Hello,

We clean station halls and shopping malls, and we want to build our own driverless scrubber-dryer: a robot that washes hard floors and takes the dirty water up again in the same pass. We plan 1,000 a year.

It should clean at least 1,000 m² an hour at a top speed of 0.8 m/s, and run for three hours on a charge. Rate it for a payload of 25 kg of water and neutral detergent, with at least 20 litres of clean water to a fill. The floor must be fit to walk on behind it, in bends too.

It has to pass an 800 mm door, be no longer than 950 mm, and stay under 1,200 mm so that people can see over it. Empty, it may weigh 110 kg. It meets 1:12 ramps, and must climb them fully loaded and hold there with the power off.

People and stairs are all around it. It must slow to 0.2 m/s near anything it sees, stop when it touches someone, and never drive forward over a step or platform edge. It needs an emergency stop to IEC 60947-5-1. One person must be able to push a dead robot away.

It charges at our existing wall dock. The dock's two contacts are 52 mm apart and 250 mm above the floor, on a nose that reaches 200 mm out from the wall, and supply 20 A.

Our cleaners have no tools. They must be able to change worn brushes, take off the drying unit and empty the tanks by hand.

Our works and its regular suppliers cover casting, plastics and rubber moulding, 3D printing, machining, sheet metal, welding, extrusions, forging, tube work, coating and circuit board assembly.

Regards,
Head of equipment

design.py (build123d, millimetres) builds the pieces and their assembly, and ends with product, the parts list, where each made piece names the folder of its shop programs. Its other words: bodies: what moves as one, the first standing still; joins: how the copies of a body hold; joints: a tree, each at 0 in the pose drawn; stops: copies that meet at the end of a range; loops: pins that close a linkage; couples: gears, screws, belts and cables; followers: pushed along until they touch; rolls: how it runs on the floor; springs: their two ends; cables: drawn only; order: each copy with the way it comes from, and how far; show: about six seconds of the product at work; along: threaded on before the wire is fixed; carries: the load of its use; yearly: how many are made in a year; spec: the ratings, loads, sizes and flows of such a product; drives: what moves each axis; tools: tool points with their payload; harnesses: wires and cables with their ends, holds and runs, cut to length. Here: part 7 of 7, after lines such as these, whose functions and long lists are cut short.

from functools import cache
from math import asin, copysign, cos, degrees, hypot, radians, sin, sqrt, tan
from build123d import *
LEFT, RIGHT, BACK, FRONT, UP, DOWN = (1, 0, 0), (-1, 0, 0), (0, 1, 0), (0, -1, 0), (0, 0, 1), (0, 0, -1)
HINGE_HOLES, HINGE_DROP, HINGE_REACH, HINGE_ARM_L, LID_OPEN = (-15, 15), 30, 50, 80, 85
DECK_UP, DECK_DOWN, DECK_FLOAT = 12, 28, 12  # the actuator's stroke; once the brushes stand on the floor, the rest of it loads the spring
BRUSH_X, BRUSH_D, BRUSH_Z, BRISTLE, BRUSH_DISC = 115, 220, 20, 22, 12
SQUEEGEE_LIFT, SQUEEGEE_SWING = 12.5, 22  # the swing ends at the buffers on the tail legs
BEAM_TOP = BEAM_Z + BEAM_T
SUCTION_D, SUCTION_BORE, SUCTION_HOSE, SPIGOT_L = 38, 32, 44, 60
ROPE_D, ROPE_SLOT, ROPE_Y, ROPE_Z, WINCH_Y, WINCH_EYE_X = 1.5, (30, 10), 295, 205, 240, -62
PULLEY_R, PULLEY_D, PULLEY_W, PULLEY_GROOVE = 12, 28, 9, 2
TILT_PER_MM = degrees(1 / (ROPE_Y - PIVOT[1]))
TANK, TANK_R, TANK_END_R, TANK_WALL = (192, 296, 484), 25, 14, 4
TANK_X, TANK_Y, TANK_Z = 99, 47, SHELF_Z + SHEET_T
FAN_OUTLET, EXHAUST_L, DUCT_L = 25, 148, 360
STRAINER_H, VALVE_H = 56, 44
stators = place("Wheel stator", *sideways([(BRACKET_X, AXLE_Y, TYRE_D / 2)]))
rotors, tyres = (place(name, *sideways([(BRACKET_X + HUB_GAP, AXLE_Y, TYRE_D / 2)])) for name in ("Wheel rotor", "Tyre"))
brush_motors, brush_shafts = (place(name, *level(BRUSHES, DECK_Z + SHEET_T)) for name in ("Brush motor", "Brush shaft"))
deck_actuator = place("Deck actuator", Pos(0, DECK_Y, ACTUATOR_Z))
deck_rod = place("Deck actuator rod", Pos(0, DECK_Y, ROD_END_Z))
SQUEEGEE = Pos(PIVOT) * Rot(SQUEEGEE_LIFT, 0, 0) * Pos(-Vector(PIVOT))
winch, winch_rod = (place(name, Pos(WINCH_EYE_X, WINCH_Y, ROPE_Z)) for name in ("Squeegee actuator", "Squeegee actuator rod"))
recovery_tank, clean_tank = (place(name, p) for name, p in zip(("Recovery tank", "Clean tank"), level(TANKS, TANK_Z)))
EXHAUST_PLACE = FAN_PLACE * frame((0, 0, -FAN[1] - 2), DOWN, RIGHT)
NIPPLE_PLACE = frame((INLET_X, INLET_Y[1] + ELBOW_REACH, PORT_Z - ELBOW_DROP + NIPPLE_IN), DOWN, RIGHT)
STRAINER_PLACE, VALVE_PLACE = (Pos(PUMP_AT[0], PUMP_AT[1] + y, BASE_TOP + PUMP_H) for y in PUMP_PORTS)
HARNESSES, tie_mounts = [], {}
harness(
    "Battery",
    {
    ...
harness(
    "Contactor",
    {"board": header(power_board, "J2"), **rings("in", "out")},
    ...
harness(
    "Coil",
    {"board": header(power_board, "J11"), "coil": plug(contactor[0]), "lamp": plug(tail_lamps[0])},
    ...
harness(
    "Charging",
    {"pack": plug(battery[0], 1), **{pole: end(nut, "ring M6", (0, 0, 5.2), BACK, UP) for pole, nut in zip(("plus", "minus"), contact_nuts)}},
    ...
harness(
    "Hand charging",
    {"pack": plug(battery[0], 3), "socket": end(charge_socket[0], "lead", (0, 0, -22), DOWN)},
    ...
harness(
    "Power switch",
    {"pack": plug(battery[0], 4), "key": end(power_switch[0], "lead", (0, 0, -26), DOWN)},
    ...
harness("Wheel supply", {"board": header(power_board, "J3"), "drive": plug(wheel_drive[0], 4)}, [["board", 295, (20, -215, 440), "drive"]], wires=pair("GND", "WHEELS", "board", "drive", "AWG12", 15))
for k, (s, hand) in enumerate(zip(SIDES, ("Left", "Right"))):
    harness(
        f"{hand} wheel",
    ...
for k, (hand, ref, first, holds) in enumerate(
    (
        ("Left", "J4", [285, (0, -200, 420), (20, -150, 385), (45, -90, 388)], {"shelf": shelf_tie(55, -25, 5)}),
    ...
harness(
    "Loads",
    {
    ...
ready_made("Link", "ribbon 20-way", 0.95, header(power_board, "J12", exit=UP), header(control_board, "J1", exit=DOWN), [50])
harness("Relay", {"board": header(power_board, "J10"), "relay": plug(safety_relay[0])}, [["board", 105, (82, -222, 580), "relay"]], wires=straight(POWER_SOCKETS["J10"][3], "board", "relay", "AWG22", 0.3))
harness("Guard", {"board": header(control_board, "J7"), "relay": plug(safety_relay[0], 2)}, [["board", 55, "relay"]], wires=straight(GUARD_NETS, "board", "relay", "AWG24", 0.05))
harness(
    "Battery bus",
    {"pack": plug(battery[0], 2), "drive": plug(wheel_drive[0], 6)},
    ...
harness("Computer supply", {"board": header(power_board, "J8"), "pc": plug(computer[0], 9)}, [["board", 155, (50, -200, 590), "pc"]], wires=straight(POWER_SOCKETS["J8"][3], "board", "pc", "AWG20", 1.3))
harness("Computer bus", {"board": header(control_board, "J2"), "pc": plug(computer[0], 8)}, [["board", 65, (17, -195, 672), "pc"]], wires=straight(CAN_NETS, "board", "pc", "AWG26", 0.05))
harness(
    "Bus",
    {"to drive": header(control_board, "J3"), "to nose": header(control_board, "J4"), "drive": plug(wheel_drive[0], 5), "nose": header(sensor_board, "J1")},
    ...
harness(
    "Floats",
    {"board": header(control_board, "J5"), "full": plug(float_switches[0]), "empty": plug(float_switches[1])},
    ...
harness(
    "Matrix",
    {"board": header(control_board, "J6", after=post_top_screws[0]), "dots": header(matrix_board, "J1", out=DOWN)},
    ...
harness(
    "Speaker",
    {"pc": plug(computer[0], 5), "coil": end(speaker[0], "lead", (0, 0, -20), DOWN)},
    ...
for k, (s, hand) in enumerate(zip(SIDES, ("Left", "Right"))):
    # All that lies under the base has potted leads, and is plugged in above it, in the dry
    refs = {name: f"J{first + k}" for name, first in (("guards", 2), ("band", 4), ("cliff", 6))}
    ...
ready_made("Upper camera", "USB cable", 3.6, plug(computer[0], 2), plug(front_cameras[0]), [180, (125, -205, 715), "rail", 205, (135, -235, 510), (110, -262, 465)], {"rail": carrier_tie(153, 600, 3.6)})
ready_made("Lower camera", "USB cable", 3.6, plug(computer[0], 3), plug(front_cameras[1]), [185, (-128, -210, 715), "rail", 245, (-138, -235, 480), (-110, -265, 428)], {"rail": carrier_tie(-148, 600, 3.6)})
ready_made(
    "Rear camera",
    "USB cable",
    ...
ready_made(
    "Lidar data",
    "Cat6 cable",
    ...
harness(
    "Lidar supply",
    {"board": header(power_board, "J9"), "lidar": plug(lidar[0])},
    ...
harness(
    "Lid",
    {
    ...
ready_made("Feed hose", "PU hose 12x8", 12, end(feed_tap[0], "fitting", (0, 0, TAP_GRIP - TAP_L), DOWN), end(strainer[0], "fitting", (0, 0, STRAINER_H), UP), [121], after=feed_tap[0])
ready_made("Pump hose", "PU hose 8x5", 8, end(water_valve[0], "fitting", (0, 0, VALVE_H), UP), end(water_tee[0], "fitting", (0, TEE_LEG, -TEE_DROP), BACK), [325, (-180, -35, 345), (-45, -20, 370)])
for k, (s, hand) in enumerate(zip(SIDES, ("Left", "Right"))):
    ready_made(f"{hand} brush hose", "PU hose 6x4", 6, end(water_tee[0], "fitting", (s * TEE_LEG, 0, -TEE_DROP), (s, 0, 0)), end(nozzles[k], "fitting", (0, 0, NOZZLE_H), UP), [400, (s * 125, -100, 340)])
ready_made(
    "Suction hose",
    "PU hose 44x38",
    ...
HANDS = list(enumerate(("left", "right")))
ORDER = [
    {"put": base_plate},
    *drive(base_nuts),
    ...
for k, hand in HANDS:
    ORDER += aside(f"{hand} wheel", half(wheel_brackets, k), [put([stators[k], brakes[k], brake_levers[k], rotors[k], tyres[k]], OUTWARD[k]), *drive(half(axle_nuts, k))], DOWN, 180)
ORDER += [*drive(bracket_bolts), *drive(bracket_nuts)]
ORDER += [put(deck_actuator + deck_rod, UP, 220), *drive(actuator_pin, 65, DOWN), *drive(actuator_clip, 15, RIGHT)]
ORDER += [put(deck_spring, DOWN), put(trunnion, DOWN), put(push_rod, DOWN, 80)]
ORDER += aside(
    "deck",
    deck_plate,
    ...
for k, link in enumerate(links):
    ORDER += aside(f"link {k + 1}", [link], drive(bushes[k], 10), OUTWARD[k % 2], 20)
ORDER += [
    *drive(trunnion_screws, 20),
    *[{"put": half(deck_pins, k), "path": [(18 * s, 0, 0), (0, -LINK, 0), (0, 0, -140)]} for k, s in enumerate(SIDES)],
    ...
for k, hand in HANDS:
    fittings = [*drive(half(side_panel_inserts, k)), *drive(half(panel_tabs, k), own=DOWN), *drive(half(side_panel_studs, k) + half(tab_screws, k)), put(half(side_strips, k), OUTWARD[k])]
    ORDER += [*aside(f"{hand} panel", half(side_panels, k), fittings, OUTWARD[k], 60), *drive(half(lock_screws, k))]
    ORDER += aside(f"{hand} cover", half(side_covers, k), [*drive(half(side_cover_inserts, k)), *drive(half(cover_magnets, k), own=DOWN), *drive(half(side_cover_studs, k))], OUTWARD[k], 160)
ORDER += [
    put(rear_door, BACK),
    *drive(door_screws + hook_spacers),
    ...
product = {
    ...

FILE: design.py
    "drives": [
        # The hubs can run at 200 rpm; the wheel drive is set to 0.8 m/s at most, and to 0.2 m/s near anything that lidar or sonar sees
        # and near any edge that the lower front camera sees
        *[{"joint": f"{hand} wheel", "by": [stators[k], rotors[k]], "rated": 8, "peak": 16, "speed": 1200, "brake": True} for k, hand in HANDS],
        *[{"joint": f"{hand} brush", "by": [brush_motors[k], brush_shafts[k]], "rated": 6.5, "peak": 13, "speed": 1056} for k, hand in HANDS],
        {"joint": "deck lift", "by": deck_actuator + deck_rod, "rated": 500, "peak": 500, "speed": 10},
        {"joint": "squeegee lift", "by": winch + winch_rod, "rated": 200, "peak": 200, "speed": 4},
    ],
    "tools": [{"on": clean_tank[0], "at": [-TANK_X, TANK_Y, TANK_Z + TANK[2] / 2], "payload_kg": 25}],
    "carries": [{"on": clean_tank, "newtons": 245}],
    # Rails, all on the power board:
    #   VBAT    25.6 V, 43 A at most: battery, 50 A fuse, isolator, J1, the only XT90 (harness Battery). The key switch wakes the pack or puts it to sleep
    #           (Power switch). The controller reads its gauge by CAN, and puts it to sleep at 10% or after 30 minutes stranded (Battery bus).
    #           The dock (Charging, 20 A) or a hand charger (Hand charging, 10 A) wakes and charges even a flat pack; diodes keep both inputs dead
    #   VDRIVE  25.6 V, 40 A at most: VBAT through the contactor, J2 (Contactor); a diode across it returns braking current to the battery
    #   AUX     25.6 V, 5 A fuse from VDRIVE;  LOGIC 25.6 V, 4 A fuse from VBAT;  +12V and +5V, 2 A each, from LOGIC
    # Stop circuit: the safety relay reads the stop button's two contacts and the reset button (Lid), the switches of both side covers and the
    #   controller's heartbeat (Guard). When one opens it takes RUN from the wheel drive, which brakes at once, and 0.5 s later it drops the
    #   contactor (Relay, Coil), whereupon the wheel brakes fall in; their levers free them without current. After the stop button or a cover it
    #   closes only on the reset button, and never while the contactor's mirror contact shows a weld
    # Bumper: either of its two channels takes only AHEAD from the wheel drive (Guard, Bus), which brakes at once and then runs in reverse alone, so
    #   the robot backs off by itself. If a wheel still turns forward 0.3 s later, the controller stops its heartbeat
    # Loads and inputs:
    #   wheel motors, brakes and encoders: wheel drive (Left wheel, Right wheel), fed from J3 by a 20 A fuse (Wheel supply) and led by CAN (Bus),
    #           which is terminated in the computer and on the sensor board
    #   brush motors: Q1 and Q2, 10 A fuses, J4 and J5 (Left brush, Right brush, whose leads are crossed);  fan: Q3, 15 A fuse, J6 (Loads)
    #   lift actuators: two DRV8871;  pump and valve: Q4 and Q5;  all on J7 (Loads);  tail lamps: +12V on J7 and J11
    #   sonars, bumper and cover switches, corner lights, cliff sensors: sensor board (Left and Right nose, Left and Right cliff)
    #   float switches, dot matrix: control board
    #   cameras, lidar, screen, aerial, speaker: computer, fed from J8;  lidar supply: +12V on J9
    "harnesses": HARNESSES,
    # The wire rope that lifts the squeegee. It has a swaged eye at the actuator and a swaged ball under the arm
    "cables": [
        {
            "d": ROPE_D,
            "finish": "stainless steel",
            "through": [
                ["squeegee rod", (WINCH_EYE_X + 6, WINCH_Y, ROPE_Z), LEFT],
                ["frame", (-PULLEY_R, WINCH_Y, ROPE_Z), LEFT],
                ["frame", (0, WINCH_Y + PULLEY_R, ROPE_Z), BACK],
                ["frame", (0, ROPE_Y - PULLEY_R, ROPE_Z), BACK],
                ["frame", (0, ROPE_Y, ROPE_Z - PULLEY_R), DOWN],
                ["squeegee", (SQUEEGEE * Pos(0, ROPE_Y, BEAM_TOP)).position, DOWN],
            ],
        }
    ],
    "order": ORDER,
    "show": [
        {"move": {"deck lift": -BRUSH_Z, "squeegee lift": SQUEEGEE_LIFT / TILT_PER_MM}, "seconds": 1.5},
        {"light": True, "seconds": 0.3},
        {"move": {"roll": 600, "left brush": 1440, "right brush": -1440}, "seconds": 2, "steady": True},
        {"move": {"roll": 900, "left brush": 2160, "right brush": -2160, "squeegee swing": 15}, "seconds": 1, "steady": True},
        {"move": {"deck lift": DECK_UP, "squeegee lift": 0, "squeegee swing": 0}, "seconds": 1.5},
        {"move": {"lid": LID_OPEN}, "seconds": 1.2},
    ],
    "spec": {
        "grams": 85000,
        "volts": 25.6,
        "watts": 680,  # scrubbing: fan 250, brushes 260, wheels 70, brakes 22, pump and valve 25, controls 53
        "run_hours": 3,
        "work": [
            {"drive": "deck lift", "by": "motor", "out": "deck lift", "travel": DECK_UP + DECK_DOWN, "newtons": 200, "rated": 500},
            {"drive": "squeegee lift", "by": "motor", "out": "squeegee tilt", "travel": SQUEEGEE_LIFT, "newtons": 6000, "rated": 200},
        ],
        "flows": [
            {"of": "air", "bar": 0.1, "in": list((NIPPLE_PLACE * Pos(0, 0, SPIGOT_L)).position), "out": list((EXHAUST_PLACE * Pos(0, 0, EXHAUST_L - 5)).position), "bore": 20},
            {"of": "water", "bar": 1, "in": list(STRAINER_PLACE.position + (0, 0, STRAINER_H - 3)), "out": list(VALVE_PLACE.position + (0, 0, VALVE_H - 3)), "bore": 4},
        ],
    },
}
